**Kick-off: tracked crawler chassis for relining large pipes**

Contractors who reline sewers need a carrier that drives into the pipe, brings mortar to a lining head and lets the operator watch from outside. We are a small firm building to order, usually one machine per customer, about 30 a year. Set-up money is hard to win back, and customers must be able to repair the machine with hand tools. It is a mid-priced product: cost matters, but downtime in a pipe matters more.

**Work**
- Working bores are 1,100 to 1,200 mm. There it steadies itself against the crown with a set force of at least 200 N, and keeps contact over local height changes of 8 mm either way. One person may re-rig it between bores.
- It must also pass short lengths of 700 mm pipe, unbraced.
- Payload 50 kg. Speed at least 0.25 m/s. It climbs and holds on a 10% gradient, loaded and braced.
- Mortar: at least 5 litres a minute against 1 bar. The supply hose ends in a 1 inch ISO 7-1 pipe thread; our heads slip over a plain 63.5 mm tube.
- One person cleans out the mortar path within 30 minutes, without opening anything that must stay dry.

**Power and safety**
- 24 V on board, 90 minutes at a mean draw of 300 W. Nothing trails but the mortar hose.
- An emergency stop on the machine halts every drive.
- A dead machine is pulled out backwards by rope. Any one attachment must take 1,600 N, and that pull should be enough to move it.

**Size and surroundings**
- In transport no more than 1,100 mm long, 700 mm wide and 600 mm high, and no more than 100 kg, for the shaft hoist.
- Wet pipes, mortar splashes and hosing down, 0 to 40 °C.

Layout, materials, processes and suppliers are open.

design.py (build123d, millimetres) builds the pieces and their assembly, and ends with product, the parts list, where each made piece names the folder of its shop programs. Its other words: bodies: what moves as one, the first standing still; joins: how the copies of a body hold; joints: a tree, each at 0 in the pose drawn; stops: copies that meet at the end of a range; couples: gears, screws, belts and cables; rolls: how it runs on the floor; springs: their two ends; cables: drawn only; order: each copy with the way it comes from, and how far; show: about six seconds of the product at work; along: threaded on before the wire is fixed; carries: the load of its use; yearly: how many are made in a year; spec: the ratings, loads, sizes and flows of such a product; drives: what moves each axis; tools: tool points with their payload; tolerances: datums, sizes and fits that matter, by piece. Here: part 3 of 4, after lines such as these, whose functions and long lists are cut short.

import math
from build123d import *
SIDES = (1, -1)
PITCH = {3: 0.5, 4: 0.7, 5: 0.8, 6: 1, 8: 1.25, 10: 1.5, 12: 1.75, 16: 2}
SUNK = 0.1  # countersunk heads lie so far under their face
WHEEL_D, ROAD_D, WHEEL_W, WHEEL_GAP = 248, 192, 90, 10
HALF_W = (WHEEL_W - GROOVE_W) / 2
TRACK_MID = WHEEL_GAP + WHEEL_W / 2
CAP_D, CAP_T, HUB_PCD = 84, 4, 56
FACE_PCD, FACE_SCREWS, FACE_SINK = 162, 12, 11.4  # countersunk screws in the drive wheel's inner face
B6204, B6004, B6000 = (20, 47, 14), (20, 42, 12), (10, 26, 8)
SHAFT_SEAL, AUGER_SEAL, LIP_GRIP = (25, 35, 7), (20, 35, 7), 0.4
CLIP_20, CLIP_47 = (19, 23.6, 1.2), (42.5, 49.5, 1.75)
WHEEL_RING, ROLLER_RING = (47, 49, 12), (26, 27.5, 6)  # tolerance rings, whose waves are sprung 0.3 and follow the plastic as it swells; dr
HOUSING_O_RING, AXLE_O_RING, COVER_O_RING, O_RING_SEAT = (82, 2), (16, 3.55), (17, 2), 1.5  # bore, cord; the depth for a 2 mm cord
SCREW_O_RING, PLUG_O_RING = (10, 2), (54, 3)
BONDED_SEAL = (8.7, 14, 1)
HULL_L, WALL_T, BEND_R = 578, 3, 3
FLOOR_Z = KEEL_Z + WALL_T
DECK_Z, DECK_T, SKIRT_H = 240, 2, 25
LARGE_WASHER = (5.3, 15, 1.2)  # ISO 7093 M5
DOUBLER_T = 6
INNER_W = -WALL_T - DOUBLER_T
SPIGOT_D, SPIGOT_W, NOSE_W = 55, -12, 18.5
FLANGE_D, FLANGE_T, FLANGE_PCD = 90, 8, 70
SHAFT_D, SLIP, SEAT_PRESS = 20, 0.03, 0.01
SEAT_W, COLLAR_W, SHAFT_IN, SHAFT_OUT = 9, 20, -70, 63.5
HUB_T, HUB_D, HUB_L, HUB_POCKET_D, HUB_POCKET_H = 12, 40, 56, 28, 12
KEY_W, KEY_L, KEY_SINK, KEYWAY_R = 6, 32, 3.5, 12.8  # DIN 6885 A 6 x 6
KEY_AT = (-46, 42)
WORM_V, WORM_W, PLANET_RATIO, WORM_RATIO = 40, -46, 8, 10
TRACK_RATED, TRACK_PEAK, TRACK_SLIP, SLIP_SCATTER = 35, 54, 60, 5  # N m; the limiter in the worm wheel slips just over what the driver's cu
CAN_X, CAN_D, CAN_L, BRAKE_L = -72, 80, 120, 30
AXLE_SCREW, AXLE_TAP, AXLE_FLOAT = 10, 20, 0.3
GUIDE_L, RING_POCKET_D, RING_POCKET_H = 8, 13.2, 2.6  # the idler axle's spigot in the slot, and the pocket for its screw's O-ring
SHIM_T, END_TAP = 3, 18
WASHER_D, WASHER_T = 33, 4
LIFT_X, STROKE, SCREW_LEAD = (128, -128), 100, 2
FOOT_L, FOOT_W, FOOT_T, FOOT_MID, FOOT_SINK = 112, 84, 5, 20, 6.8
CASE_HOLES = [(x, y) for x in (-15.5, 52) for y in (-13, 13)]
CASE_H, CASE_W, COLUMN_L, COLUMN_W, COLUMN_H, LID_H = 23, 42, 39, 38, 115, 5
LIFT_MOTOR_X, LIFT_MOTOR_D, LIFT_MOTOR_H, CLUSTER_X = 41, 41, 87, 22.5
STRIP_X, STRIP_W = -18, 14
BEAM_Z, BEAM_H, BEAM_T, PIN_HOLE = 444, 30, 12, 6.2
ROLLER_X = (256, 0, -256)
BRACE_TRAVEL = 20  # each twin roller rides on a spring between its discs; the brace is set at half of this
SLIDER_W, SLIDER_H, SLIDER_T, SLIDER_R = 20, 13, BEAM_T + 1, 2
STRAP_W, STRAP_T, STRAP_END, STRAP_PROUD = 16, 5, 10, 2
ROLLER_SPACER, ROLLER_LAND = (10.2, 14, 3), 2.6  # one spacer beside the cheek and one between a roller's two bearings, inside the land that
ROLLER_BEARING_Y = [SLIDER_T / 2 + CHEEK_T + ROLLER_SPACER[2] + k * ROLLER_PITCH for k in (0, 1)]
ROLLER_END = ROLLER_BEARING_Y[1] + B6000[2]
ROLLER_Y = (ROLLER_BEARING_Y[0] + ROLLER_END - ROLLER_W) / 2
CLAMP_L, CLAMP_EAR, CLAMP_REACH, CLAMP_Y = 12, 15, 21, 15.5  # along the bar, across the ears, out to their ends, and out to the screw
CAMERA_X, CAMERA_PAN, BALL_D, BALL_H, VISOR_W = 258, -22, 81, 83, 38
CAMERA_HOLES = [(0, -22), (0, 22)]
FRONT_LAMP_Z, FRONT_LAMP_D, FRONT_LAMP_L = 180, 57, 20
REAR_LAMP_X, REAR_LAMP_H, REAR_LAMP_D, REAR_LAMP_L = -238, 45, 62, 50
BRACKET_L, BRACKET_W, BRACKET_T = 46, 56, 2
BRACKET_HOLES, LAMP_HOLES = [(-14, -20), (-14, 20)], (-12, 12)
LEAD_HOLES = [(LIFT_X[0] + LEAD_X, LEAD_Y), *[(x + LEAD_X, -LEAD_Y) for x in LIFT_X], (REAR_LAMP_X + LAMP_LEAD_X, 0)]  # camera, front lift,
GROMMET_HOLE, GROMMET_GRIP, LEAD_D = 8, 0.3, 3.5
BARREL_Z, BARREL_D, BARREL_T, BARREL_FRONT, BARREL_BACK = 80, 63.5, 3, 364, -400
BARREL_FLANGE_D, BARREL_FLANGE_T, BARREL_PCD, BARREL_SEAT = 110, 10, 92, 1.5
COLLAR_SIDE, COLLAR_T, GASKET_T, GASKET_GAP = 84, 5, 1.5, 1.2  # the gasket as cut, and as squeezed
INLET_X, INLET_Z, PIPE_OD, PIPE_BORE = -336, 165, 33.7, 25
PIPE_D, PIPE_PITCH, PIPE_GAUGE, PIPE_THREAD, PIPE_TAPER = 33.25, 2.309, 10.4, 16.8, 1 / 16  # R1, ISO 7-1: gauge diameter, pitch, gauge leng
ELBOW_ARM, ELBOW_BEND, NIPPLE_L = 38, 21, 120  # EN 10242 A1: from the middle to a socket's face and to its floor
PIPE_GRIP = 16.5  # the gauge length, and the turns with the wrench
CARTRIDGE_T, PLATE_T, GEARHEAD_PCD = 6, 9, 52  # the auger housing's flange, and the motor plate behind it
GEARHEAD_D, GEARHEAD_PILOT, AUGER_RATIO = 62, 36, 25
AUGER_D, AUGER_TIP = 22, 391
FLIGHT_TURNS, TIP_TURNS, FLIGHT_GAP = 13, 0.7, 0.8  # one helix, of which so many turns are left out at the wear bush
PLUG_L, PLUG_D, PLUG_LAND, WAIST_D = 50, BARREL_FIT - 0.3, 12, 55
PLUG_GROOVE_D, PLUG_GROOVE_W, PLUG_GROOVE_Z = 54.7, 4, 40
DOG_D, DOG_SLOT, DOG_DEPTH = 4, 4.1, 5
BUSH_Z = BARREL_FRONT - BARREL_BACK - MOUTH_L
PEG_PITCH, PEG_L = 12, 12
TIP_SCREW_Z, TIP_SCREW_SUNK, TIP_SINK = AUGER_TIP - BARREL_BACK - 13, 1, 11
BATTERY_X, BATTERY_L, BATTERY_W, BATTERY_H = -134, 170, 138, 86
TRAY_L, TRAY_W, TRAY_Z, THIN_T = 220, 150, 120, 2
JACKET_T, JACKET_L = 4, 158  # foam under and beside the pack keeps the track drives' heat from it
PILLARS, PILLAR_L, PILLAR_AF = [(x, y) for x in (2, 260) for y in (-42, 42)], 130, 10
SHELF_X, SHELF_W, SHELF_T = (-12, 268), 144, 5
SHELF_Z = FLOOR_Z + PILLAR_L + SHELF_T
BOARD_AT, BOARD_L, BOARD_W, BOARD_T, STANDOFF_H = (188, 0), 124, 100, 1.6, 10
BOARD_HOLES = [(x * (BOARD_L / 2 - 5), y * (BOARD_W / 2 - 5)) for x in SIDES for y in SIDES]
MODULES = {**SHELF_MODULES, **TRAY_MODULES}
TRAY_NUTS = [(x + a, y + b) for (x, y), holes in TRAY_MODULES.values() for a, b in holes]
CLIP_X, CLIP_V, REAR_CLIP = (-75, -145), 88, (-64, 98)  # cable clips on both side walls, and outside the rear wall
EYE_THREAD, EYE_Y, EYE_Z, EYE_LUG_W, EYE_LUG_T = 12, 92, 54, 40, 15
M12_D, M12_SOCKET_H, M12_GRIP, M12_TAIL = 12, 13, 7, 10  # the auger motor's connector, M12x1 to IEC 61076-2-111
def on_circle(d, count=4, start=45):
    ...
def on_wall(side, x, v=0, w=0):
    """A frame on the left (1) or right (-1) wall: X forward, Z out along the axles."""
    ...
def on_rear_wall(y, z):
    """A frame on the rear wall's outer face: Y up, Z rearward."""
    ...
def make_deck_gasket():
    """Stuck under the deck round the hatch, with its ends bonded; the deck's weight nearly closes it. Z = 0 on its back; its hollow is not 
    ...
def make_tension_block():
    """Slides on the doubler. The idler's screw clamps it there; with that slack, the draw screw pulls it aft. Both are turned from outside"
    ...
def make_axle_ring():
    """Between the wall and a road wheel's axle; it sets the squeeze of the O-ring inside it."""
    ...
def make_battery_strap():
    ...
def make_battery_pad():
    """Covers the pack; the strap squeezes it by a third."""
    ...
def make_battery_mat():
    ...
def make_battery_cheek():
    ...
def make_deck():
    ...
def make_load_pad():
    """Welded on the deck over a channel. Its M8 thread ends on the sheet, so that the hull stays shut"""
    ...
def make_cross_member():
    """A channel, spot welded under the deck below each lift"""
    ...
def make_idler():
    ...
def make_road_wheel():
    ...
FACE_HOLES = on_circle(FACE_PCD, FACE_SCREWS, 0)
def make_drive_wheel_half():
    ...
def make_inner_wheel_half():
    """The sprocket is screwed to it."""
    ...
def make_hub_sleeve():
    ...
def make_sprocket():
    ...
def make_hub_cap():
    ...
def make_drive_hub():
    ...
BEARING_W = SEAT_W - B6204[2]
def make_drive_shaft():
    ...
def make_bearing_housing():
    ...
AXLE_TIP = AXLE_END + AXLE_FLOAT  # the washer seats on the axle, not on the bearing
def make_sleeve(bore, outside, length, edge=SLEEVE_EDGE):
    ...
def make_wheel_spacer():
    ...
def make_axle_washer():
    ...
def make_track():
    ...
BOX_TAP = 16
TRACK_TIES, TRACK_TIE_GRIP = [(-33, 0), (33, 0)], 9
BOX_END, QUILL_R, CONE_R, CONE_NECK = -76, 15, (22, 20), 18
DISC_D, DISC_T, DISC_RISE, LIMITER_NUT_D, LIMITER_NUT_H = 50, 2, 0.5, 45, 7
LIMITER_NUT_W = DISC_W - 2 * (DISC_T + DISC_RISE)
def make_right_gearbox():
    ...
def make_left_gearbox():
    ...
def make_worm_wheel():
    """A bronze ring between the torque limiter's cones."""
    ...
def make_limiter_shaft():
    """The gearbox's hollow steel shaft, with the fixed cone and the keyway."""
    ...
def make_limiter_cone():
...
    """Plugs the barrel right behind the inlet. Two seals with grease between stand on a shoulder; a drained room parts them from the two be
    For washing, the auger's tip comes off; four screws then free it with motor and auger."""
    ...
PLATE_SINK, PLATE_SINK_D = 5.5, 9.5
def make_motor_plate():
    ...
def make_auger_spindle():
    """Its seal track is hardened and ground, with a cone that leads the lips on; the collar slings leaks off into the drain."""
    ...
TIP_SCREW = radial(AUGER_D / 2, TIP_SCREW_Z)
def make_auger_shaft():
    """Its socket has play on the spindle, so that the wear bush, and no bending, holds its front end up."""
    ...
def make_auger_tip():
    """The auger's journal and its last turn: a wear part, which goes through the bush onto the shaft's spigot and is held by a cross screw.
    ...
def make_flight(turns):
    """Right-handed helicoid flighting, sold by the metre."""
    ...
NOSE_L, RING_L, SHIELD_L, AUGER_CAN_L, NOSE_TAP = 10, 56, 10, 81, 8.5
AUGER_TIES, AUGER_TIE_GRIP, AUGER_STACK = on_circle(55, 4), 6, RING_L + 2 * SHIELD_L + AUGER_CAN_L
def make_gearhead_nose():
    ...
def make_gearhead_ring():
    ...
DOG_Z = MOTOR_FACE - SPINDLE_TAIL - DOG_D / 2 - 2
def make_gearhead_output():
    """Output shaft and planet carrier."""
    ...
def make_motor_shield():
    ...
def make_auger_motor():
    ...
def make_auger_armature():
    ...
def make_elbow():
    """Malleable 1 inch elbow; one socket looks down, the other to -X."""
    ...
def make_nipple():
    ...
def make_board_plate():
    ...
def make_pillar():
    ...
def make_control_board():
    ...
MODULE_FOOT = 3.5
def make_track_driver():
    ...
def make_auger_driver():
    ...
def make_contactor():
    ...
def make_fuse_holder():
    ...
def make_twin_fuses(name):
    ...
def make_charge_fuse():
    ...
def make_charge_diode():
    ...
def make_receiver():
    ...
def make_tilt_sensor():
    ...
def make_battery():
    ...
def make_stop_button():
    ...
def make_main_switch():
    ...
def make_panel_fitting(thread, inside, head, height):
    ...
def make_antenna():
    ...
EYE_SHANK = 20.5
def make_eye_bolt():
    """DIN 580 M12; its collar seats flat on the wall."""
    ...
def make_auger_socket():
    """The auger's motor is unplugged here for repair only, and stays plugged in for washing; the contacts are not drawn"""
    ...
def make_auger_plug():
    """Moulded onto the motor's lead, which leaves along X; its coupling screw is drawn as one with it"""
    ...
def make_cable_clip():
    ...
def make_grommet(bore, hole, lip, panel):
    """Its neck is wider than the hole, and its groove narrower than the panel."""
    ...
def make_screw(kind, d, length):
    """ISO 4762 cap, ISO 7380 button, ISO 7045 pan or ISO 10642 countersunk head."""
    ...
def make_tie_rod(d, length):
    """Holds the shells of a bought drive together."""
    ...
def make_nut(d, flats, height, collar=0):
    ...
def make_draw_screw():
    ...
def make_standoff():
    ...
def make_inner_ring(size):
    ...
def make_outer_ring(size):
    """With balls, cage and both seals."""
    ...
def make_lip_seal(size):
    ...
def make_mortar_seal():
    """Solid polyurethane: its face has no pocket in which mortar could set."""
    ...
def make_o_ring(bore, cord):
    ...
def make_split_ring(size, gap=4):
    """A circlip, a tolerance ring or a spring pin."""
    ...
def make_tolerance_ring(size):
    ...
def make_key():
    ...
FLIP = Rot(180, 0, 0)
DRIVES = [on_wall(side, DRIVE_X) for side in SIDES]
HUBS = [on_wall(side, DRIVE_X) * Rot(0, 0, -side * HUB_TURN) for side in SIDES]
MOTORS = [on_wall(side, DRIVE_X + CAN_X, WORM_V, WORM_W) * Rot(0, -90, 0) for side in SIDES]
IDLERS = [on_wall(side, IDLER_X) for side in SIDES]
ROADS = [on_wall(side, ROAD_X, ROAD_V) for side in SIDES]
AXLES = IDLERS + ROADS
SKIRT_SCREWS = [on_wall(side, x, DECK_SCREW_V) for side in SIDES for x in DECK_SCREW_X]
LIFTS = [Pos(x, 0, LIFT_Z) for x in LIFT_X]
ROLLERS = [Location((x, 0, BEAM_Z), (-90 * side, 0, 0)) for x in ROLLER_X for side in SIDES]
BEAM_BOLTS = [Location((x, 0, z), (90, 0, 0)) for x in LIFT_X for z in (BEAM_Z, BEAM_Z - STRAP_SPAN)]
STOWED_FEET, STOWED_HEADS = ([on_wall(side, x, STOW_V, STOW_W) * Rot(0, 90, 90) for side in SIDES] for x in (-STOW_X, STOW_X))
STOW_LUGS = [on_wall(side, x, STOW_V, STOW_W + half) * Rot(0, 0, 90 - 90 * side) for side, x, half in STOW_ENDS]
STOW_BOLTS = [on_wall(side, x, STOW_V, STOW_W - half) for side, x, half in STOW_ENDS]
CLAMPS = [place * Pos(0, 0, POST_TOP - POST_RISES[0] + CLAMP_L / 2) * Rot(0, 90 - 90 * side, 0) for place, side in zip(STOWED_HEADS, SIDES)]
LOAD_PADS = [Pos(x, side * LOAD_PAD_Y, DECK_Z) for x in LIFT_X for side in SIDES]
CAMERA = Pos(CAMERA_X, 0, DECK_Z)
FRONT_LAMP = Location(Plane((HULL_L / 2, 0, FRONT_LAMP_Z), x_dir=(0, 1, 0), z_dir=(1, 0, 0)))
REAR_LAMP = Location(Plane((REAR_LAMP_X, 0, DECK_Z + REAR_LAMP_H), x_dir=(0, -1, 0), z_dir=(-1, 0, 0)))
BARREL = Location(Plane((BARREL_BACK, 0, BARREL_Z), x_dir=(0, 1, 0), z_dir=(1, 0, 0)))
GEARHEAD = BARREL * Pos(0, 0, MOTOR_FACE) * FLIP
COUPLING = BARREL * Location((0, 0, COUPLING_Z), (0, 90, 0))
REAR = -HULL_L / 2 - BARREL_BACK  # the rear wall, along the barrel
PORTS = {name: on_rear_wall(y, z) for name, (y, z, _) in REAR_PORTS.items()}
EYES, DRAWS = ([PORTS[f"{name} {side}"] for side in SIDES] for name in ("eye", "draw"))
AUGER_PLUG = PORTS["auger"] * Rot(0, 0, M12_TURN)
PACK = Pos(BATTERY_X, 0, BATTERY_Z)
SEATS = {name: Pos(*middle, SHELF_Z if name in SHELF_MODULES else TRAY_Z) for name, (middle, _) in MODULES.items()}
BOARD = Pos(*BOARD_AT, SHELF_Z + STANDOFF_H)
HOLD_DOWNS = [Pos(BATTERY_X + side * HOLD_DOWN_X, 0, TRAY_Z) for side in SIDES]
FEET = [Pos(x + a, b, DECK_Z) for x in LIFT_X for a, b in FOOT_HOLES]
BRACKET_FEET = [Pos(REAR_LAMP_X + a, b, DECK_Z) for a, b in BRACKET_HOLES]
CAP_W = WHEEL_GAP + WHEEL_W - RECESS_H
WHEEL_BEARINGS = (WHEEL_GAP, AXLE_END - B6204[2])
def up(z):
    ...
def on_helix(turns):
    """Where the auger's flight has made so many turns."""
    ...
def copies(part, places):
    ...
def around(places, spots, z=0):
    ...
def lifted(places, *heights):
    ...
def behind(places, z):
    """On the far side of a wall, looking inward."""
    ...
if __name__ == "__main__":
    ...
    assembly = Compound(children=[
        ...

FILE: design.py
        *copies(make_axle_ring(), ROADS),  # Axle ring
        *copies(make_o_ring(*AXLE_O_RING), lifted(ROADS, SHIM_T / 2)),  # Axle O-ring
        *copies(make_tension_block(), lifted(IDLERS, INNER_W)),  # Tension block
        *copies(make_draw_screw(), lifted(DRAWS, BONDED_SEAL[2])),  # Draw screw
        *copies(make_sleeve(17, 30, SHIM_T, 0), behind(ROADS, -INNER_W)),  # Nut washer
        *copies(make_nut(16, 24, 14.8, 4.8), behind(ROADS, SHIM_T - INNER_W)),  # Axle nut
        *copies(make_idler(), lifted(IDLERS, WHEEL_GAP)),  # Idler
        *copies(make_road_wheel(), lifted(ROADS, WHEEL_GAP)),  # Road wheel
        *copies(make_inner_ring(B6204), lifted(AXLES, *WHEEL_BEARINGS) + lifted(HUBS, BEARING_W)),  # Wheel bearing inner
        *copies(make_outer_ring(B6204), lifted(AXLES, *WHEEL_BEARINGS) + lifted(DRIVES, BEARING_W)),  # Wheel bearing outer
        *copies(make_tolerance_ring(WHEEL_RING), lifted(lifted(AXLES, *WHEEL_BEARINGS), 1)),  # Wheel tolerance ring
        *copies(make_wheel_spacer(), lifted(AXLES, WHEEL_GAP + B6204[2])),  # Wheel spacer
        *copies(make_o_ring(*SCREW_O_RING), lifted(IDLERS, AXLE_TIP - RING_POCKET_H / 2)),  # Screw O-ring
        *copies(make_axle_washer(), lifted(AXLES, AXLE_TIP)),  # Axle washer
        *copies(make_screw("cap", AXLE_SCREW, 110), lifted(IDLERS, AXLE_TIP + WASHER_T)),  # Idler screw
        *copies(make_screw("cap", AXLE_SCREW, 20), lifted(ROADS, AXLE_TIP + WASHER_T)),  # Axle screw, thread lock

        DRIVES[0] * make_left_gearbox(),  # Left gearbox-1
        DRIVES[1] * make_right_gearbox(),  # Right gearbox-1
        *copies(make_worm_wheel(), HUBS),  # Worm wheel
        *copies(make_limiter_shaft(), HUBS),  # Limiter shaft
        *copies(make_limiter_cone(), HUBS),  # Limiter cone
        *copies(make_limiter_discs(), lifted(HUBS, LIMITER_NUT_W)),  # Limiter discs
        *copies(make_limiter_nut(), lifted(HUBS, LIMITER_NUT_W - LIMITER_NUT_H)),  # Limiter nut
        *copies(make_track_worm(), MOTORS),  # Track worm
        *copies(make_track_motor(), MOTORS),  # Track motor
        *copies(make_track_armature(), MOTORS),  # Track armature
        *copies(make_track_brake(), lifted(MOTORS, CAN_L)),  # Track brake
        *copies(make_tie_rod(5, CAN_L + BRAKE_L + TRACK_TIE_GRIP), around(MOTORS, TRACK_TIES, CAN_L + BRAKE_L)),  # Track tie rod
        *copies(make_bearing_housing(), DRIVES),  # Bearing housing
        *copies(make_o_ring(*HOUSING_O_RING), lifted(DRIVES, O_RING_SEAT / 2)),  # Housing O-ring
        *copies(make_sleeve(*BONDED_SEAL, 0), around(DRIVES, on_circle(FLANGE_PCD), FLANGE_T) + DRAWS),  # Bonded seal
        *copies(make_screw("cap", 8, 30), around(DRIVES, on_circle(FLANGE_PCD), FLANGE_T + BONDED_SEAL[2])),  # Housing screw, thread lock
        *copies(make_lip_seal(SHAFT_SEAL), [place * up(NOSE_W) * FLIP for place in DRIVES]),  # Shaft seal
        *copies(make_split_ring(CLIP_47), behind(DRIVES, -BEARING_W)),  # Housing circlip
        *copies(make_drive_shaft(), HUBS),  # Drive shaft
        *copies(make_split_ring(CLIP_20), behind(HUBS, -BEARING_W)),  # Shaft circlip

        *copies(make_key(), [place * Pos(SHAFT_D / 2 - KEY_SINK, 0, w) for place in HUBS for w in KEY_AT]),  # Key
        *copies(make_drive_hub(), lifted(HUBS, COLLAR_W)),  # Drive hub
        *copies(make_sleeve(8.4, 24, 2, 0), lifted(HUBS, COLLAR_W + HUB_L - HUB_POCKET_H)),  # Shaft washer
        *copies(make_screw("cap", 8, 16), lifted(HUBS, COLLAR_W + HUB_L - HUB_POCKET_H + 2)),  # Shaft screw, thread lock
        *copies(make_inner_wheel_half(), lifted(HUBS, WHEEL_GAP)),  # Inner wheel half
        *copies(make_screw("countersunk", 5, 45), [place * FLIP for place in around(HUBS, FACE_HOLES, WHEEL_GAP + SUNK)]),  # Sprocket screw
        *copies(make_drive_wheel_half(), [place * FLIP for place in lifted(HUBS, WHEEL_GAP + WHEEL_W)]),  # Drive wheel half
        *copies(make_hub_sleeve(), around(HUBS, on_circle(HUB_PCD, start=0), COLLAR_W + HUB_T)),  # Hub sleeve
        *copies(make_sprocket(), lifted(HUBS, WHEEL_GAP + HALF_W)),  # Sprocket
        *copies(make_hub_cap(), lifted(HUBS, CAP_W)),  # Hub cap
        *copies(make_screw("cap", 8, 60), around(HUBS, on_circle(HUB_PCD, start=0), CAP_W + CAP_T)),  # Hub screw, thread lock
        *copies(make_track(), lifted(DRIVES, TRACK_MID)),  # Track

        BARREL * up(TUBE_Z) * make_barrel(),  # Barrel-1
        BARREL * make_barrel_flange(),  # Barrel flange-1
        BARREL * up(REAR - GASKET_GAP - COLLAR_T) * make_barrel_collar(),  # Barrel collar-1
        BARREL * up(REAR - GASKET_GAP) * make_collar_gasket(),  # Collar gasket-1
        Pos(INLET_X, 0, BARREL_Z) * make_inlet_stub(),  # Inlet stub-1
        BARREL * up(REAR + HULL_L) * make_grommet(BARREL_D - 1, BARREL_D + 6, 3, WALL_T),  # Barrel grommet-1
        Pos(INLET_X, 0, INLET_Z) * make_elbow(),  # Elbow-1
        Location((INLET_X - ELBOW_ARM + PIPE_GRIP, 0, INLET_Z), (0, -90, 0)) * make_nipple(),  # Nipple-1
        BARREL * up(BUSH_Z) * make_wear_bush(),  # Wear bush-1
        *copies(make_screw("pan", 4, PEG_L), [BARREL * peg for peg in pegs(BUSH_Z)]),  # Bush screw, thread lock
        BARREL * make_auger_shaft(),  # Auger shaft-1
        on_helix(0) * make_flight(FLIGHT_TURNS),  # Auger flight-1
        BARREL * make_auger_tip(),  # Auger tip-1
        on_helix(FLIGHT_TURNS + FLIGHT_GAP) * make_flight(TIP_TURNS),  # Tip flight-1
        BARREL * TIP_SCREW * up(-TIP_SCREW_SUNK) * make_screw("countersunk", 4, 20),  # Tip screw, thread lock-1
        COUPLING * up(AUGER_D / 2) * make_screw("cap", 5, 30),  # Auger bolt-1
        COUPLING * up(-AUGER_D / 2) * FLIP * make_nut(5, 8, 4.7, 1.5),  # Auger nut-1
        BARREL * make_auger_spindle(),  # Auger spindle-1
        BARREL * make_auger_housing(),  # Auger housing-1
        BARREL * up(PLUG_GROOVE_Z + PLUG_GROOVE_W / 2) * make_o_ring(*PLUG_O_RING),  # Plug O-ring-1
        BARREL * up(PLUG_L) * FLIP * make_mortar_seal(),  # Mortar seal-1
        BARREL * up(PLUG_L - AUGER_SEAL[2]) * FLIP * make_lip_seal(AUGER_SEAL),  # Auger seal-1
        *copies(make_inner_ring(B6004), lifted([BARREL], 0, B6004[2])),  # Auger bearing inner
        *copies(make_outer_ring(B6004), lifted([BARREL], 0, B6004[2])),  # Auger bearing outer
        BARREL * FLIP * make_split_ring(CLIP_20),  # Auger circlip-1
        BARREL * up(-CARTRIDGE_T) * make_motor_plate(),  # Motor plate-1
        *copies(make_screw("countersunk", 4, 12), around([BARREL], PLATE_TIES, -SUNK)),  # Plate screw, thread lock
        *copies(make_screw("cap", 6, 25), around([GEARHEAD], on_circle(BARREL_PCD))),  # Cartridge screw
        GEARHEAD * make_gearhead_nose(),  # Gearhead nose-1
        GEARHEAD * up(NOSE_L) * make_gearhead_ring(),  # Gearhead ring-1
        GEARHEAD * make_gearhead_output(),  # Gearhead output-1
        GEARHEAD * Location((-SHAFT_D / 2, 0, DOG_Z), (0, 90, 0)) * make_split_ring((2.4, DOG_D, SHAFT_D), 0.4),  # Drive pin-1
        *copies(make_motor_shield(), [GEARHEAD * up(NOSE_L + RING_L + SHIELD_L) * FLIP, GEARHEAD * up(NOSE_L + RING_L + SHIELD_L + AUGER_CAN_L)]),  # Motor shield
        GEARHEAD * up(NOSE_L + RING_L + SHIELD_L) * make_auger_motor(),  # Auger motor-1
        GEARHEAD * up(NOSE_L + RING_L) * make_auger_armature(),  # Auger armature-1
        *copies(make_tie_rod(3, AUGER_STACK + AUGER_TIE_GRIP), around([GEARHEAD], AUGER_TIES, NOSE_L + AUGER_STACK)),  # Auger tie rod
        *copies(make_screw("cap", 5, 10), around([BARREL], on_circle(GEARHEAD_PCD, start=0), -CARTRIDGE_T - PLATE_SINK)),  # Gearhead screw, thread lock
        *copies(make_screw("cap", 5, 14), around([BARREL * up(REAR - GASKET_GAP - COLLAR_T) * FLIP], on_circle(BARREL_PCD))),  # Barrel screw, thread lock

        FRONT_LAMP * make_front_lamp(),  # Front lamp-1
        PORTS["stop"] * make_stop_button(),  # Stop button-1
        PORTS["switch"] * make_main_switch(),  # Main switch-1
        *copies(make_nut(22, 27, 5), behind([PORTS["stop"], PORTS["switch"]], WALL_T)),  # Switch nut
        PORTS["auger"] * make_auger_socket(),  # Auger socket-1
        AUGER_PLUG * make_auger_plug(),  # Auger plug-1
        PORTS["charge"] * make_panel_fitting(16, 16, 21, 8),  # Charging socket-1
        *copies(make_nut(16, 22, 4), behind([FRONT_LAMP, PORTS["auger"], PORTS["charge"]], WALL_T)),  # Panel nut
        PORTS["vent"] * make_panel_fitting(12, 9, 17, 6),  # Vent plug-1
        *copies(make_nut(12, 15, 4), behind([PORTS["vent"]], WALL_T)),  # Vent nut
        PORTS["antenna"] * make_antenna(),  # Antenna-1
        *copies(make_nut(6, 8, 2), behind([PORTS["antenna"]], WALL_T)),  # Antenna nut
        *copies(make_eye_bolt(), EYES),  # Recovery eye

        *copies(make_cable_clip(), behind([on_wall(side, x, CLIP_V) for side in SIDES for x in CLIP_X], WALL_T) + [on_rear_wall(*REAR_CLIP) * Rot(0, 0, 90)]),  # Cable clip
        PACK * make_battery(),  # Battery-1
        PACK * up(BATTERY_H) * make_battery_pad(),  # Battery pad-1
        PACK * up(-JACKET_T) * make_battery_mat(),  # Battery mat-1
        *copies(make_battery_cheek(), [PACK * Location((0, side * BATTERY_W / 2, BATTERY_H / 2), (-90 * side, 0, 0)) for side in SIDES]),  # Battery cheek
        Pos(BATTERY_X, 0, TRAY_Z) * make_battery_strap(),  # Battery strap-1
        *copies(make_screw("pan", 5, 8), lifted(HOLD_DOWNS, THIN_T)),  # Strap screw, thread lock
        *copies(make_pillar(), around([up(FLOOR_Z)], PILLARS)),  # Pillar
        up(SHELF_Z - SHELF_T) * make_board_plate(),  # Board plate-1
        *copies(make_screw("pan", 5, 12), around([up(SHELF_Z)], PILLARS) + lifted(FEET, FOOT_T) + lifted(BRACKET_FEET, BRACKET_T)),  # Pan screw, thread lock
        *copies(make_standoff(), around([BOARD], BOARD_HOLES, -STANDOFF_H)),  # Standoff
        BOARD * make_control_board(),  # Control board-1
        SEATS["track driver"] * make_track_driver(),  # Track driver-1
        SEATS["auger driver"] * make_auger_driver(),  # Auger driver-1
        SEATS["contactor"] * make_contactor(),  # Contactor-1
        SEATS["fuse holder"] * make_fuse_holder(),  # Fuse holder-1
        SEATS["branch fuses"] * make_twin_fuses("branch fuses"),  # Branch fuse holder-1
        SEATS["motor fuses"] * make_twin_fuses("motor fuses"),  # Motor fuse holder-1
        SEATS["charge fuse"] * make_charge_fuse(),  # Charge fuse holder-1
        SEATS["charge diode"] * make_charge_diode(),  # Charge diode-1
        SEATS["receiver"] * make_receiver(),  # Receiver-1
        SEATS["tilt sensor"] * make_tilt_sensor(),  # Tilt sensor-1
        *copies(make_screw("cap", 3, 8), around([BOARD], BOARD_HOLES, BOARD_T) + [p for name in MODULES for p in around([SEATS[name]], MODULES[name][1], MODULE_FOOT)]),  # Board screw, thread lock

        up(DECK_Z - DECK_T) * make_deck_gasket(),  # Deck gasket-1
        Location() * make_deck(),  # Deck-1
        *copies(make_cross_member(), [Pos(x + FOOT_MID, 0, DECK_Z - DECK_T) for x in LIFT_X]),  # Cross member
        *copies(make_load_pad(), LOAD_PADS),  # Load pad
        *copies(make_sleeve(*LARGE_WASHER, 0), lifted(SKIRT_SCREWS, DECK_T)),  # Deck washer
        *copies(make_screw("pan", 5, 10), lifted(SKIRT_SCREWS, DECK_T + LARGE_WASHER[2])),  # Deck screw, thread lock
        *copies(make_grommet(LEAD_D, GROMMET_HOLE, 1.2, DECK_T + THIN_T), around([up(DECK_Z)], LEAD_HOLES[:3]) + around([up(DECK_Z + BRACKET_T)], LEAD_HOLES[3:])),  # Lead grommet
        Pos(REAR_LAMP_X, 0, DECK_Z) * make_lamp_bracket(),  # Lamp bracket-1
        *copies(make_nut(5, 8, 4.7), behind(BRACKET_FEET, DECK_T)),  # Bracket nut
        REAR_LAMP * make_rear_lamp(),  # Rear lamp-1
        FRONT_LAMP * up(FRONT_LAMP_L - BEZEL - LENS_T) * make_lamp_lens(),  # Front lens-1
        REAR_LAMP * up(REAR_LAMP_L - BEZEL - LENS_T) * make_lamp_lens(),  # Rear lens-1
        CAMERA * make_camera_base(),  # Camera base-1
        CAMERA * Rot(0, 0, CAMERA_PAN) * make_camera_shell(),  # Camera shell-1
        CAMERA * Rot(0, 0, CAMERA_PAN) * up(BALL_H) * make_camera_eye(),  # Camera eye-1
        *copies(make_screw("pan", 4, 10), around(behind([CAMERA], DECK_T), CAMERA_HOLES) + around(behind([REAR_LAMP], BRACKET_T), [(y, 0) for y in LAMP_HOLES])),  # Small screw, locking patch

        *copies(make_lift_foot(), lifted(LIFTS, -FOOT_T)),  # Lift foot
        *copies(make_screw("countersunk", 3, 12), [place * FLIP for place in around(LIFTS, CASE_HOLES, -FOOT_T)]),  # Foot screw, thread lock
        *copies(make_lift_gear_case(), LIFTS),  # Lift gear case
        *copies(make_lift_column(), lifted(LIFTS, CASE_H)),  # Lift column
        *copies(make_lift_cap(), lifted(LIFTS, CASE_H + COLUMN_H)),  # Lift cap
        *copies(make_lift_motor(), around(LIFTS, [(LIFT_MOTOR_X, 0)], CASE_H)),  # Lift motor
        *copies(make_tie_rod(3, COLUMN_H + LID_H + LIFT_TIE_GRIP), around(LIFTS, COLUMN_TIES, CASE_H + COLUMN_H + LID_H)),  # Column tie rod
        *copies(make_tie_rod(3, MAGNET_TOP + LIFT_TIE_GRIP), around(LIFTS, CASE_TIES[4:], CASE_H + MAGNET_TOP)),  # Motor tie rod
        *copies(make_lift_armature(), around(LIFTS, [(LIFT_MOTOR_X, 0)])),  # Lift armature
        *copies(make_lift_cluster(), around(LIFTS, [(CLUSTER_X, 0)])),  # Lift cluster gear
        *copies(make_lift_screw(), LIFTS),  # Lift screw
        *copies(make_limit_switches(), around(LIFTS, [(STRIP_X, 0)], CASE_H)),  # Limit switch strip
        *copies(make_lift_rod(), LIFTS),  # Lift rod
        Location((0, 0, BEAM_Z), (90, 0, 0)) * make_beam(),  # Beam-1
        *copies(make_beam_strap(), lifted(BEAM_BOLTS[::2], BEAM_T / 2, -BEAM_T / 2 - STRAP_T)),  # Beam strap
        *copies(make_screw("cap", 6, 30), lifted(BEAM_BOLTS, BEAM_T / 2 + STRAP_T)),  # Beam bolt
        *copies(make_nut(6, 10, 5.2, 1.8), behind(BEAM_BOLTS, BEAM_T / 2 + STRAP_T)),  # Beam nut
        *copies(make_roller_slider(), ROLLERS[::2]),  # Roller slider
        *copies(make_brace_spring(), [Pos(x, 0, BEAM_Z + SPRING_SEAT) for x in ROLLER_X]),  # Brace spring
        *copies(make_roller_axle(), ROLLERS[::2]),  # Roller axle
        *copies(make_roller_cheek(), lifted(ROLLERS, SLIDER_T / 2)),  # Roller cheek
        *copies(make_roller_spacer(), lifted(lifted(ROLLERS, *ROLLER_BEARING_Y), -ROLLER_SPACER[2])),  # Roller spacer
        *copies(make_roller(), lifted(ROLLERS, ROLLER_Y)),  # Roller
        *copies(make_inner_ring(B6000), lifted(ROLLERS, *ROLLER_BEARING_Y)),  # Roller bearing inner
        *copies(make_outer_ring(B6000), lifted(ROLLERS, *ROLLER_BEARING_Y)),  # Roller bearing outer
        *copies(make_tolerance_ring(ROLLER_RING), lifted(lifted(ROLLERS, *ROLLER_BEARING_Y), 1)),  # Roller tolerance ring
        *copies(make_sleeve(*LARGE_WASHER, 0), lifted(ROLLERS, ROLLER_END)),  # Roller washer
        *copies(make_screw("button", 5, 10), lifted(ROLLERS, ROLLER_END + LARGE_WASHER[2])),  # Roller screw, thread lock

        *copies(make_post_tube(), STOWED_FEET),  # Post tube
        *copies(make_post_bar(), STOWED_HEADS),  # Post bar
        *copies(make_post_clamp(), CLAMPS),  # Post clamp
        *copies(make_screw("cap", 5, 14), [place * Location((CLAMP_EAR / 2, CLAMP_Y, 0), (0, 90, 0)) for place in CLAMPS]),  # Clamp screw
        *copies(make_screw("cap", 6, 40), behind(STOW_BOLTS, 0)),  # Post bolt
        *copies(make_nut(6, 10, 5.2, 1.8), lifted(STOW_LUGS, DOUBLER_T)),  # Post nut
    ])


# The product

def named(piece, *numbers):
    return [f"{piece}-{n}" for n in numbers]


def first(piece, count, start=1):
    return named(piece, *range(start, start + count))


def point(place, x=0, y=0, z=0):
    return [round(c, 4) for c in (place * Pos(x, y, z)).position]


def way(place, x=0, y=0, z=1):
    return [round(c, 6) for c in (place * Pos(x, y, z)).position - place.position]


def made(piece, material, finish, **more):
    return {piece: {"folder": piece.lower().replace(" ", "_"), "material": material, "finish": finish, **more}}


def bought(piece, name, finish=None, grams=None, material=None, **more):
    return {piece: {"bought": name, **{k: v for k, v in dict(finish=finish, grams=grams, material=material).items() if v}, **more}}


def thread(d, start, end, male=False, pitch=None):
    return {"male": male, "d": d, "pitch": pitch or PITCH[d], "from": list(start), "to": list(end)}


def taps(d, spots, z0, z1, **more):
    return [thread(d, (x, y, z0), (x, y, z1), **more) for x, y in spots]


def axial(d, z0, z1, male=False, pitch=None):
    return taps(d, [(0, 0)], z0, z1, male=male, pitch=pitch)


def tie_rod(piece, unit, d, stack, grip, grams):
    return bought(piece, unit, "blackened steel", grams, threads=axial(d, 5 - stack, -stack - grip, True))


def gearbox_taps(side):
    ties = [thread(5, *[(x, -side * WORM_V, WORM_W + w) for x in (CAN_X, CAN_X + TRACK_TIE_GRIP + 2)]) for w, _ in TRACK_TIES]
    return taps(8, on_circle(FLANGE_PCD), INNER_W, INNER_W - BOX_TAP) + ties


BLUE, NYLON, ZINC, BLACK, RUBBER = "#1c8fe8 paint", "#3c4044 plastic", "zinc steel", "blackened steel", "#1d1f22 rubber"
STEEL, STAINLESS, ALUMINIUM = "mild steel S235", "stainless steel 304", "aluminium 6061-T6"
TRACK_UNIT = f"planetary and worm gearbox motor 24 V 200 W 1800 rpm 80:1, torque limiter {TRACK_SLIP} N m, brushed with suppression, thermistor, spring brake 2 N m, Hall encoder"
LIFT_UNIT = "linear actuator 24 V 20 W 500 N 100 mm 10 mm/s, spur gearbox and lead screw Tr12x2, two limit switches, Hall encoder, IP66"
AUGER_UNIT = "planetary gearbox motor 62 mm 24 V 100 W 3000 rpm 25:1, brushed with suppression, 12 mm shaft with 4 mm cross hole, IP66"
CAMERA_UNIT = "pan and tilt Wi-Fi camera 5 V 4 W, two geared steppers with home stops"
WHEEL_BEARING, AUGER_BEARING, ROLLER_BEARING = (f"sealed ball bearing {number}-2RS" for number in (6204, 6004, 6000))
FLIGHTING = "cold-rolled helicoid flighting 53 x 22 x 3, pitch 50, right hand"
FRONT_LAMP_UNIT, REAR_LAMP_UNIT = "LED panel spot lamp 24 V 6 W IP67", "LED finned spot lamp 24 V 6 W IP67"

PIECES = {
    **made("Hull tub", STEEL, BLUE), **made("Front wall", STEEL, BLUE), **made("Rear wall", STEEL, BLUE), **made("Hull rim", STEEL, BLUE),
    **made("Drive doubler", STEEL, BLUE), **made("Road doubler", STEEL, BLUE), **made("Idler doubler", STEEL, BLUE),
    **made("Hull frame", STEEL, BLUE), **made("Tension lug", STEEL, BLUE), **made("Eye lug", STEEL, BLUE), **made("Battery tray", STEEL, BLUE), **made("Deck", STEEL, BLUE), **made("Cross member", STEEL, BLUE), **made("Load pad", STEEL, BLUE),
    **made("Tension block", STEEL, ZINC), **made("Slot cover", STEEL, ZINC), **made("Axle ring", STEEL, ZINC), **made("Battery strap", STEEL, ZINC),
    **made("Battery pad", "foam", "black foam"), **made("Battery mat", "foam", "black foam"), **made("Battery cheek", "foam", "black foam"),
    **made("Cover gasket", "foam", "black foam"), **made("Collar gasket", "rubber EPDM", RUBBER),
    **made("Stub axle", "steel C45", ZINC), **made("Idler axle", "steel C45", ZINC), **made("Wheel spacer", STEEL, ZINC), **made("Axle washer", STEEL, ZINC),
    **made("Idler", "PA6", NYLON), **made("Road wheel", "PA6", NYLON), **made("Drive wheel half", "PA6", NYLON), **made("Inner wheel half", "PA6", NYLON), **made("Sprocket", "PA6", NYLON),
    **made("Hub sleeve", "stainless steel 303", "stainless steel"),
    **made("Bearing housing", ALUMINIUM, "aluminium"), **made("Drive shaft", "stainless steel 420", "stainless steel"), **made("Drive hub", "aluminium 7075-T6", "aluminium"), **made("Hub cap", STAINLESS, "stainless steel"),
    **made("Barrel", STAINLESS, "stainless steel"), **made("Barrel flange", STAINLESS, "stainless steel"), **made("Barrel collar", STAINLESS, "stainless steel"),
    **made("Inlet stub", STAINLESS, "stainless steel", threads=axial(PIPE_D, INLET_TOP, INLET_TOP - PIPE_THREAD, True, PIPE_PITCH)),
    **made("Auger shaft", STEEL, BLACK), **made("Auger tip", STEEL, BLACK), **made("Auger spindle", "stainless steel 420", "stainless steel"), **made("Auger housing", STAINLESS, "stainless steel"),
    **made("Wear bush", "HDPE", "black plastic"), **made("Motor plate", ALUMINIUM, "aluminium"),
    **made("Pillar", ALUMINIUM, "aluminium"), **made("Board plate", ALUMINIUM, "aluminium"), **made("Control board", "FR4", "green plastic"),
    **made("Lamp bracket", STAINLESS, "stainless steel"), **made("Lift foot", ALUMINIUM, "aluminium"),
    **made("Beam", STEEL, BLUE), **made("Beam strap", STEEL, BLUE),
    **made("Post tube", ALUMINIUM, "black anodised"), **made("Post bar", ALUMINIUM, "black anodised"), **made("Post clamp", ALUMINIUM, "black anodised"), **made("Stowage lug", STEEL, BLUE),
    **made("Roller slider", "stainless steel 303", "stainless steel"), **made("Roller cheek", STAINLESS, "stainless steel"), **made("Brace spring", "spring steel", ZINC),
    **made("Roller", "acetal (POM)", "#232527 plastic"), **made("Roller axle", "stainless steel 303", "stainless steel"), **made("Roller spacer", "stainless steel 303", "stainless steel"),

    **bought("Track", "endless rubber track 65 x 22.5 x 76 with steel cords and drive lugs, -25 to +55 C", RUBBER, 2250, "rubber NR"),
    **bought("Left gearbox", TRACK_UNIT, "aluminium", 1050, threads=gearbox_taps(1)), **bought("Right gearbox", TRACK_UNIT, "aluminium", 1050, threads=gearbox_taps(-1)),
    **tie_rod("Track tie rod", TRACK_UNIT, 5, CAN_L + BRAKE_L, TRACK_TIE_GRIP, 26), **tie_rod("Auger tie rod", AUGER_UNIT, 3, AUGER_STACK, AUGER_TIE_GRIP, 9),
    **tie_rod("Column tie rod", LIFT_UNIT, 3, COLUMN_H + LID_H, LIFT_TIE_GRIP, 7), **tie_rod("Motor tie rod", LIFT_UNIT, 3, MAGNET_TOP, LIFT_TIE_GRIP, 3.5),
    **bought("Worm wheel", TRACK_UNIT, "bronze", 210), **bought("Track worm", TRACK_UNIT, "steel", 280), **bought("Track motor", TRACK_UNIT, "black paint", 1220),
    **bought("Limiter shaft", TRACK_UNIT, "steel", 270, threads=axial(2 * QUILL_R, LIMITER_NUT_W + 2, LIMITER_NUT_W - LIMITER_NUT_H, True, 1.5)), **bought("Limiter cone", TRACK_UNIT, "steel", 105),
    **bought("Limiter discs", TRACK_UNIT, BLACK, 38), **bought("Limiter nut", TRACK_UNIT, ZINC, 45, threads=axial(2 * QUILL_R, 0, LIMITER_NUT_H, pitch=1.5)),
    **bought("Track armature", TRACK_UNIT, "copper", 880), **bought("Track brake", TRACK_UNIT, ZINC, 400),
    **bought("Lift gear case", LIFT_UNIT, "#c9ccd2 paint", 130, threads=taps(3, CASE_HOLES, 0, CASE_TAP) + taps(3, CASE_TIES, CASE_H, CASE_H - LIFT_TIE_GRIP - 1)),
    **bought("Lift column", LIFT_UNIT, "aluminium", 140), **bought("Lift cap", LIFT_UNIT, "black plastic", 10),
    **bought("Lift motor", LIFT_UNIT, "#c9ccd2 paint", 190), **bought("Lift armature", LIFT_UNIT, "copper", 130),
    **bought("Lift cluster gear", LIFT_UNIT, "steel", 25), **bought("Lift screw", LIFT_UNIT, "steel", 130),
    **bought("Limit switch strip", LIFT_UNIT, "black plastic", 5), **bought("Lift rod", LIFT_UNIT, "aluminium", 85),
    **bought("Gearhead nose", AUGER_UNIT, "aluminium", 90,
             threads=taps(5, on_circle(GEARHEAD_PCD, start=0), 0, NOSE_TAP) + taps(3, AUGER_TIES, NOSE_L, NOSE_L - AUGER_TIE_GRIP - 1)),
    **bought("Gearhead ring", AUGER_UNIT, BLACK, 450), **bought("Gearhead output", AUGER_UNIT, "steel", 420),
    **bought("Motor shield", AUGER_UNIT, "aluminium", 70), **bought("Auger motor", AUGER_UNIT, "#5f6f7d paint", 600), **bought("Auger armature", AUGER_UNIT, "copper", 480),
    **bought("Camera base", CAMERA_UNIT, "white plastic", 100, "ASA", threads=taps(4, CAMERA_HOLES, 0, SMALL_TAP)),
    **bought("Camera shell", CAMERA_UNIT, "white plastic", 60, "ASA"), **bought("Camera eye", CAMERA_UNIT, "black plastic", 70, "ASA"),
    **bought("Front lamp", FRONT_LAMP_UNIT, "chrome", 100, threads=axial(16, 0, -14, True, 1.5)), **bought("Front lens", FRONT_LAMP_UNIT, "clear", 5),
    **bought("Rear lamp", REAR_LAMP_UNIT, "chrome", 170, threads=taps(4, [(y, 0) for y in LAMP_HOLES], 0, SMALL_TAP)), **bought("Rear lens", REAR_LAMP_UNIT, "clear", 5),
    **bought("Battery", "lithium-ion battery 7S8P of 20 A cells, 24 V 24 Ah, with 80 A protection board and thermistor lead, in a case with strap grooves", "#2b3f8c plastic", 3350),
    **bought("Track driver", "dual brushed motor driver 24 V 2 x 15 A with a current limit set to 8.5 A, serial input, two current outputs", "black paint", 80),
    **bought("Auger driver", "brushed motor driver 24 V 15 A with a current limit set to 13 A, PWM input, current output", "aluminium", 65),
    **bought("Contactor", "DC contactor 60 A, coil 24 V 2 W", "black plastic", 90), **bought("Fuse holder", "MIDI fuse 40 A in holder", "black plastic", 45),
    **bought("Branch fuse holder", "two-way holder with mini blade fuses 15 A and 7.5 A", "black plastic", 25),
    **bought("Motor fuse holder", "two-way holder with two mini blade fuses 15 A", "black plastic", 25),
    **bought("Charge fuse holder", "holder with a mini blade fuse 5 A", "black plastic", 12),
    **bought("Charge diode", "Schottky blocking diode module 60 V 10 A on an insulated base", "black plastic", 15),
    **bought("Receiver", "radio receiver 2.4 GHz 5 V with fail-safe, serial output", "black plastic", 18),
    **bought("Tilt sensor", "two-axis inclinometer module 5 V, I2C", "black plastic", 8),
    **bought("Stop button", "emergency stop button 22 mm, normally closed, 24 V 6 A, IP65", "red plastic", 55, threads=axial(22, 0, -14, True, 1)),

    **bought("Main switch", "rotary battery switch 22 mm 24 V 50 A IP65", "black plastic", 60, threads=axial(22, 0, -14, True, 1)),
    **bought("Switch nut", "panel nut M22x1", "black plastic", 3, threads=axial(22, 0, 5, pitch=1)),
    **bought("Charging socket", "keyed circular socket M16, 2 poles 29 V 7 A, with cap", "nickel", 20, threads=axial(16, 0, -16, True, 1.5)),
    **bought("Panel nut", "lock nut M16x1.5", "nickel", 5, threads=axial(16, 0, 4, pitch=1.5)),
    **bought("Vent plug", "membrane vent M12x1.5", "black plastic", 3, threads=axial(12, 0, -9, True, 1.5)),
    **bought("Vent nut", "lock nut M12x1.5", "nickel", 3, threads=axial(12, 0, 4, pitch=1.5)),
    **bought("Antenna", "hinged whip antenna 2.4 GHz on an SMA bulkhead socket", "black plastic", 12, threads=axial(6, 0, -11, True, 0.7)),
    **bought("Antenna nut", "SMA bulkhead nut", "brass", 0.4, threads=axial(6, 0, 2, pitch=0.7)),
    **bought("Recovery eye", "eye bolt DIN 580 M12", ZINC, 180, threads=axial(EYE_THREAD, 0, -EYE_SHANK, True)),
    **bought("Cable clip", "self-adhesive cable clip 29 x 8", "black plastic", 2, "PA6"),
    **bought("Auger socket", "panel socket M12 L-coded, 63 V 16 A, IP67, M16x1.5", "nickel", 20,
             threads=axial(16, 0, -M12_TAIL, True, 1.5) + axial(M12_D, M12_SOCKET_H, M12_SOCKET_H - M12_GRIP - 1, pitch=1)),
    **bought("Auger plug", "angled moulded plug M12 L-coded, 63 V 16 A, IP67", "black plastic", 20, threads=axial(M12_D, M12_SOCKET_H, M12_SOCKET_H - M12_GRIP, True, 1)),
    **bought("Lead grommet", "sealing grommet for 3.5 mm cable, 8 mm hole, 4 mm panel", "white rubber", 1, "rubber EPDM"),
    **bought("Barrel grommet", "pipe grommet for 63.5 mm tube, 69.5 mm hole, 3 mm sheet", RUBBER, 10, "rubber EPDM"),
    **bought("Elbow", "elbow 90 deg Rp1, EN 10242 A1, galvanised", ZINC, 230,
             threads=[thread(PIPE_D, a, b, pitch=PIPE_PITCH) for a, b in (((0, 0, -ELBOW_ARM), (0, 0, -ELBOW_BEND)), ((-ELBOW_ARM, 0, 0), (-ELBOW_BEND, 0, 0)))]),
    **bought("Nipple", "barrel nipple R1 x 120, EN 10241, galvanised", ZINC, 280,
             threads=axial(PIPE_D, 0, 22, True, PIPE_PITCH)),
    **bought("Auger flight", FLIGHTING, BLACK, 600, STEEL), **bought("Tip flight", FLIGHTING, BLACK, 32, STEEL),
    **bought("Deck gasket", "self-adhesive hollow D seal profile 9 x 7.5, EPDM sponge", "black foam", 30, "foam"),
    **bought("Wheel bearing inner", WHEEL_BEARING, "steel"), **bought("Wheel bearing outer", WHEEL_BEARING, "steel"),
    **bought("Auger bearing inner", AUGER_BEARING, "steel"), **bought("Auger bearing outer", AUGER_BEARING, "steel"),
    **bought("Roller bearing inner", ROLLER_BEARING, "steel"), **bought("Roller bearing outer", ROLLER_BEARING, BLACK),
    **bought("Shaft seal", "lip seal DIN 3760 AS 25 x 35 x 7", RUBBER, 6, "rubber NBR"), **bought("Auger seal", "lip seal DIN 3760 AS 20 x 35 x 7", RUBBER, 7, "rubber NBR"),
    **bought("Mortar seal", "rotary seal for slurry 20 x 35 x 7, solid hydrolysis-resistant polyurethane, 5 bar", "#b3201a rubber", 5, "TPU"),
    **bought("Plug O-ring", "ORING 54x3", RUBBER, material="rubber EPDM"), **bought("Screw O-ring", "ORING 10x2", RUBBER, material="rubber NBR"),
    **bought("Housing O-ring", "ORING 82x2", RUBBER, material="rubber NBR"), **bought("Axle O-ring", "ORING 16x3.55", RUBBER, material="rubber NBR"),
    **bought("Cover O-ring", "ORING 17x2", RUBBER, material="rubber NBR"), **bought("Bonded seal", "bonded sealing washer M8, 8.7 x 14 x 1, steel with NBR lip", ZINC, 0.8),
    **bought("Wheel tolerance ring", "tolerance ring 47 x 12", "stainless steel", 5, "stainless spring steel 301"),
    **bought("Roller tolerance ring", "tolerance ring 26 x 6", "stainless steel", 1, "stainless spring steel 301"),
    **bought("Housing circlip", "circlip DIN 472 47 x 1.75", BLACK, 6, "spring steel", flexible=True),
    **bought("Shaft circlip", "circlip DIN 471 20 x 1.2", BLACK, 1.5, "spring steel", flexible=True),
    **bought("Auger circlip", "circlip DIN 471 20 x 1.2", BLACK, 1.5, "spring steel", flexible=True),
    **bought("Key", "parallel key DIN 6885 A 6 x 6 x 32", "steel", 9, "steel C45"), **bought("Drive pin", "spring pin ISO 8752 4 x 20", BLACK, 1.3, "spring steel"),
    **bought("Wall nut", "CLINCH M5"), **bought("Tray nut", "CLINCH M3"), **bought("Clinch nut", "CLINCH M5"), **bought("Floor stud", "STUD M5x12"),
    **bought("Nut washer", "ISO7089 M16"), **bought("Axle nut", "ISO7040 M16"), **bought("Draw screw", "ISO4017 M8x45", "stainless steel"), **bought("Idler screw", "ISO4762 M10x110", BLACK),
    **bought("Shaft washer", "large washer ISO 7093 M8", ZINC, 6), **bought("Roller washer", "large washer ISO 7093 M5", ZINC, 1.5),
    **bought("Deck washer", "large washer ISO 7093 M5, A2", "stainless steel", 1.5), **bought("Tip screw, thread lock", "ISO10642 M4x20", "stainless steel"),
    **bought("Axle screw, thread lock", "ISO4762 M10x20", BLACK), **bought("Housing screw, thread lock", "ISO4762 M8x30", BLACK),
    **bought("Shaft screw, thread lock", "ISO4762 M8x16", BLACK), **bought("Hub screw, thread lock", "ISO4762 M8x60", BLACK),
    **bought("Sprocket screw", "ISO10642 M5x45", "stainless steel"), **bought("Strap screw, thread lock", "ISO7045 M5x8", "stainless steel"),
    **bought("Cartridge screw", "ISO4762 M6x25", "stainless steel"), **bought("Gearhead screw, thread lock", "ISO4762 M5x10", "stainless steel"),
    **bought("Auger bolt", "ISO4762 M5x30", "stainless steel"), **bought("Auger nut", "ISO7040 M5", "stainless steel"), **bought("Bush screw, thread lock", "ISO7045 M4x12", "stainless steel"),
    **bought("Plate screw, thread lock", "ISO10642 M4x12", "stainless steel"), **bought("Barrel screw, thread lock", "ISO4762 M5x14", "stainless steel"),
    **bought("Pan screw, thread lock", "ISO7045 M5x12", "stainless steel"), **bought("Deck screw, thread lock", "ISO7045 M5x10", "stainless steel"),
    **bought("Small screw, locking patch", "ISO7045 M4x10", "stainless steel"), **bought("Bracket nut", "ISO4032 M5"),
    **bought("Board screw, thread lock", "ISO4762 M3x8"), **bought("Foot screw, thread lock", "ISO10642 M3x12", "stainless steel"),
    **bought("Standoff", "hexagon standoff M3 x 10, male and female", "brass", 2, threads=axial(3, 0, -5, True) + axial(3, STANDOFF_H, STANDOFF_H - 8)),
    **bought("Beam bolt", "ISO4762 M6x30", BLACK), **bought("Beam nut", "ISO7040 M6", BLACK), **bought("Roller screw, thread lock", "ISO7380 M5x10", BLACK),
    **bought("Post bolt", "ISO4762 M6x40", "stainless steel"), **bought("Post nut", "ISO7040 M6", "stainless steel"),
    **bought("Clamp screw", "ISO4762 M5x14", "stainless steel"),
}

HANDS, ENDS = ("left", "right"), ("front", "rear")
PASSIVE = ["left idler", "right idler", "left road wheel", "right road wheel"]
PASSIVE_WHEELS = first("Idler", 2) + first("Road wheel", 2)
UP, DOWN, FORE, AFT, LEFT, RIGHT = [0, 0, 1], [0, 0, -1], [1, 0, 0], [-1, 0, 0], [0, 1, 0], [0, -1, 0]
bodies, joints, couples, drives, stops, springs, joins, order = {"hull": []}, [], [], [], [], [], [], []


def joint(name, kind, on, place, members, axis=None, **more):
    bodies[name] = members
    joints.append({"name": name, "type": kind, "on": on, "moves": name, "at": point(place), "axis": axis or way(place), **more})


def put(copies, source=None, travel=40, **more):
    copies = [copies] if isinstance(copies, str) else copies
    return {"put": copies, **({"from": source, "travel": travel} if source else {}), **more}


def group(name, *steps):
    return {"group": name, "steps": list(steps)}


def bearing(kind, n):
    return [f"{kind} bearing inner-{n}", f"{kind} bearing outer-{n}"]


def limiter(n):
    """The worm wheel with the torque limiter that grips it; they turn as one below its setting."""
    return [f"{p}-{n}" for p in ("Worm wheel", "Limiter shaft", "Limiter cone", "Limiter discs", "Limiter nut")]


for k, hand in enumerate(HANDS):
    n, drive = k + 1, f"{hand} drive"
    axis = way(DRIVES[k], z=SIDES[k])
    joint(drive, "hinge", "hull", DRIVES[k], [f"{p}-{n}" for p in ("Drive shaft", "Shaft circlip", "Drive hub", "Shaft washer", "Shaft screw, thread lock", "Sprocket", "Hub cap", "Inner wheel half", "Drive wheel half")]
          + limiter(n) + first("Key", 2, 2 * k + 1) + first("Hub sleeve", 4, 4 * k + 1) + first("Hub screw, thread lock", 4, 4 * k + 1)
          + first("Sprocket screw", FACE_SCREWS, FACE_SCREWS * k + 1) + named("Wheel bearing inner", 9 + k), axis)
    joint(f"{hand} worm", "hinge", "hull", MOTORS[k], named("Track worm", n))
    joint(f"{hand} armature", "hinge", "hull", MOTORS[k], named("Track armature", n))
    couples += [{"follows": f"{hand} worm", "drive": drive, "ratio": WORM_RATIO, "between": [f"Track worm-{n}", f"Worm wheel-{n}"], "unit": True},
                {"follows": f"{hand} armature", "drive": f"{hand} worm", "ratio": PLANET_RATIO, "between": [f"Track armature-{n}", f"Track worm-{n}"], "unit": True}]
    drives.append({"joint": drive, "by": [f"Track motor-{n}", f"Track armature-{n}"], "rated": TRACK_RATED, "peak": TRACK_PEAK, "speed": 135, "brake": True})
    for i in (k, k + 2):
        joint(PASSIVE[i], "hinge", "hull", AXLES[i], [PASSIVE_WHEELS[i], *first("Wheel bearing outer", 2, 2 * i + 1), *first("Wheel tolerance ring", 2, 2 * i + 1)], axis)
        couples.append({"follows": PASSIVE[i], "drive": drive, "between": [PASSIVE_WHEELS[i], f"Sprocket-{n}"], "belt": f"Track-{n}"})

BEAM = ["Beam-1"] + first("Beam strap", 4) + first("Beam bolt", 4) + first("Beam nut", 4) + first("Brace spring", 3)
joint("lift", "slide", "hull", LIFTS[0], first("Lift rod", 2) + BEAM, range=[0, STROKE])
for k, end in enumerate(ENDS):
    n = k + 1
    train = [("lift", "Lift rod", 0, None), (f"{end} lift screw", "Lift screw", 0, -360 / SCREW_LEAD),
             (f"{end} lift cluster", "Lift cluster gear", CLUSTER_X, -3.1), (f"{end} lift armature", "Lift armature", LIFT_MOTOR_X, -3.7)]
    for (leader, leading, _, _), (name, piece, x, ratio) in zip(train, train[1:]):
        joint(name, "hinge", "hull", LIFTS[k] * Pos(x, 0, 10), named(piece, n))
        couples.append({"follows": name, "drive": leader, "ratio": ratio, "between": [f"{piece}-{n}", f"{leading}-{n}"], "unit": True})
    drives.append({"joint": "lift", "by": [f"Lift motor-{n}", f"Lift armature-{n}"], "rated": 500, "peak": 750, "speed": 10})
for k, x in enumerate(ROLLER_X):
    n, slider = k + 1, f"slider {k + 1}"
    riders = [c for p, count in (("slider", 1), ("axle", 1), ("cheek", 2), ("spacer", 4), ("bearing inner", 4), ("washer", 2), ("screw, thread lock", 2)) for c in first(f"Roller {p}", count, count * k + 1)]
    joint(slider, "slide", "lift", Pos(x, 0, BEAM_Z), riders, DOWN, range=[0, BRACE_TRAVEL])
    stops += [{"joint": slider, "at": at, "between": [f"Roller slider-{n}", "Beam-1"]} for at in (0, BRACE_TRAVEL)]
    springs.append({"copy": f"Brace spring-{n}", "from": ["lift", [x, 0, BEAM_Z + SPRING_SEAT]], "to": [slider, [x, 0, BEAM_Z - SLIDER_H / 2]]})
for k, place in enumerate(ROLLERS):
    joint(f"roller {k + 1}", "hinge", f"slider {k // 2 + 1}", place, [f"Roller-{k + 1}", *first("Roller bearing outer", 2, 2 * k + 1), *first("Roller tolerance ring", 2, 2 * k + 1)], [0, 1, 0])

EYE = CAMERA * Rot(0, 0, CAMERA_PAN) * up(BALL_H)
joint("camera pan", "hinge", "hull", CAMERA, ["Camera shell-1"], range=[-175 - CAMERA_PAN, 175 - CAMERA_PAN])
joint("camera tilt", "hinge", "camera pan", EYE, ["Camera eye-1"], way(EYE, 0, -1, 0), range=[-25, 65])
joint("auger", "hinge", "hull", BARREL, ["Auger shaft-1", "Auger flight-1", "Auger tip-1", "Tip flight-1", "Tip screw, thread lock-1", "Auger bolt-1", "Auger nut-1", "Auger spindle-1",
                                         *first("Auger bearing inner", 2), "Auger circlip-1", "Gearhead output-1", "Drive pin-1"])
joint("auger armature", "hinge", "hull", GEARHEAD, ["Auger armature-1"], FORE)
couples.append({"follows": "auger armature", "drive": "auger", "ratio": AUGER_RATIO, "between": ["Auger armature-1", "Gearhead output-1"], "unit": True})
drives += [{"joint": "camera pan", "by": ["Camera base-1", "Camera shell-1"], "rated": 0.1, "peak": 0.15, "speed": 30},
           {"joint": "camera tilt", "by": ["Camera shell-1", "Camera eye-1"], "rated": 0.035, "peak": 0.05, "speed": 20},
           {"joint": "auger", "by": ["Auger motor-1", "Auger armature-1"], "rated": 6, "peak": 15, "speed": 720}]

# Hull: MIG fillet welds, sealed all round at the end walls and the rim; the cross members are spot welded; the barrel is TIG welded.
joins += [[c, "Hull tub-1", "weld"] for c in ["Front wall-1", "Rear wall-1", "Hull rim-1", "Hull frame-1", "Battery tray-1"]
          + [c for p in ("Drive doubler", "Road doubler", "Idler doubler", "Eye lug") for c in first(p, 2)] + first("Stowage lug", 4)]
joins += [["Hull frame-1", c, "weld"] for c in first("Road doubler", 2)] + [[c, "Rear wall-1", "weld"] for c in first("Tension lug", 2) + first("Eye lug", 2)]
joins += [[f"Tension lug-{n}", f"Idler doubler-{n}", "weld"] for n in (1, 2)]
joins += [["Hull rim-1", wall, "weld"] for wall in ("Front wall-1", "Rear wall-1")] + [[c, "Deck-1", "weld"] for c in first("Cross member", 2) + first("Load pad", 4)]
joins += [[c, "Barrel-1", "weld"] for c in ("Barrel flange-1", "Barrel collar-1", "Inlet stub-1")] + [["Auger flight-1", "Auger shaft-1", "weld"], ["Tip flight-1", "Auger tip-1", "weld"]]
CLINCH_HOSTS = ["Rear wall-1"] * 4 + ["Battery tray-1"] * 2 + ["Cross member-1"] * 4 + ["Cross member-2"] * 4
joins += [[c, "Hull tub-1", "press"] for c in first("Wall nut", 6) + first("Floor stud", 4)] + [[f"Clinch nut-{k + 1}", host, "press"] for k, host in enumerate(CLINCH_HOSTS)]
joins += [[c, "Battery tray-1", "press"] for c in first("Tray nut", len(TRAY_NUTS))]
joins += [[f"Wheel tolerance ring-{k + 1}", c, "press"] for k in range(8) for c in (PASSIVE_WHEELS[k // 2], f"Wheel bearing outer-{k + 1}")]
joins += [[f"Roller tolerance ring-{k + 1}", c, "press"] for k in range(12) for c in (f"Roller-{k // 2 + 1}", f"Roller bearing outer-{k + 1}")]
for n in (1, 2):
    joins += [[f"Wheel bearing inner-{8 + n}", f"Drive shaft-{n}", "press"], [f"Shaft seal-{n}", f"Bearing housing-{n}", "press"], [f"Auger bearing inner-{n}", "Auger spindle-1", "press"],
              [f"Housing circlip-{n}", f"Bearing housing-{n}", "snap"], [f"Shaft circlip-{n}", f"Drive shaft-{n}", "snap"]]
joins += [["Auger seal-1", "Auger housing-1", "press"], ["Mortar seal-1", "Auger housing-1", "press"], ["Auger circlip-1", "Auger spindle-1", "snap"],
          ["Drive pin-1", "Gearhead output-1", "press"], ["Barrel grommet-1", "Front wall-1", "snap"], ["Deck gasket-1", "Deck-1", "glue"]]
JACKET = ["Battery pad-1", "Battery mat-1", *first("Battery cheek", 2)]
joins += [[c, "Battery-1", "glue"] for c in JACKET]
joins += [[f"Post clamp-{n}", f"Post bar-{n}", "press"] for n in (1, 2)]  # pinched by its screw
joins += [[f"Lead grommet-{k + 1}", host, "snap"] for k, host in enumerate(named("Cross member", 1, 1, 2) + ["Deck-1"])]
joins += [[c, "Hull tub-1", "glue"] for c in first("Cable clip", 4)] + [["Cable clip-5", "Rear wall-1", "glue"]]
# Thread lock seals the screws and eyes that enter the hull, the powder coat its clinch nuts and studs; lift feet, camera and lamp bracket are bedded in sealant, which is not drawn

OUT, IN = [way(place) for place in DRIVES], [way(place, z=-1) for place in DRIVES]
UNDER = [way(place, 0, side, 0) for place, side in zip(DRIVES, SIDES)]


def by_hatch(copies, off, across):
    """Comes down through the hatch, moves across the hull, and goes on by the reverse of off."""
    return put(copies, path=[off, [0, across, 0], [0, 0, 230]])


def from_low(copies, k, length):
    """The same for what sits low on the wall beside the battery's tray, and goes on along the axles."""
    return put(copies, path=[way(DRIVES[k], z=-length), way(DRIVES[k], 0, -28 * SIDES[k], 0), [0, 0, 50], [20, -60 * SIDES[k], 0], [0, 0, 160]])


# The hull: clinch nuts and studs are pressed into the loose sheets; then all is welded and coated
order += [put("Hull tub-1"), put(first("Floor stud", 4), DOWN, 20), *[put(first("Wall nut", 3, 3 * k + 1), IN[k], 15) for k in (0, 1)]]
order += [*[by_hatch(f"Road doubler-{k + 1}", way(DRIVES[k], z=-10), -100 * SIDES[k]) for k in (0, 1)], put("Hull frame-1", AFT, 280),
          *[by_hatch([f"{p}-{k + 1}" for p in ("Drive doubler", "Idler doubler")], way(DRIVES[k], z=-10), -100 * SIDES[k]) for k in (0, 1)],
          group("tray", put("Battery tray-1"), put(first("Clinch nut", 2, 5) + first("Tray nut", len(TRAY_NUTS)), DOWN, 15)), put("@tray", UP, 220), put("Front wall-1", FORE),
          group("rear wall", put("Rear wall-1"), put(first("Clinch nut", 4), FORE, 15), put(first("Tension lug", 2) + first("Eye lug", 2), FORE, 20)),
          put("@rear wall", AFT, 50), put("Hull rim-1", UP), *[put(first("Stowage lug", 2, 2 * k + 1), UNDER[k], 20) for k in (0, 1)]]

# The posts, stowed
for k in (0, 1):
    n = k + 1
    order += [put(f"Post bar-{n}", UNDER[k], 30), put(f"Post bolt-{2 * n}", IN[k], 45), put(f"Post nut-{2 * n}", OUT[k], 30),
              put(f"Post clamp-{n}", AFT, 220), put(f"Clamp screw-{n}", UNDER[k], 20),
              put(f"Post tube-{n}", AFT, 220), put(f"Post bolt-{2 * n - 1}", IN[k], 45), put(f"Post nut-{2 * n - 1}", OUT[k], 30)]
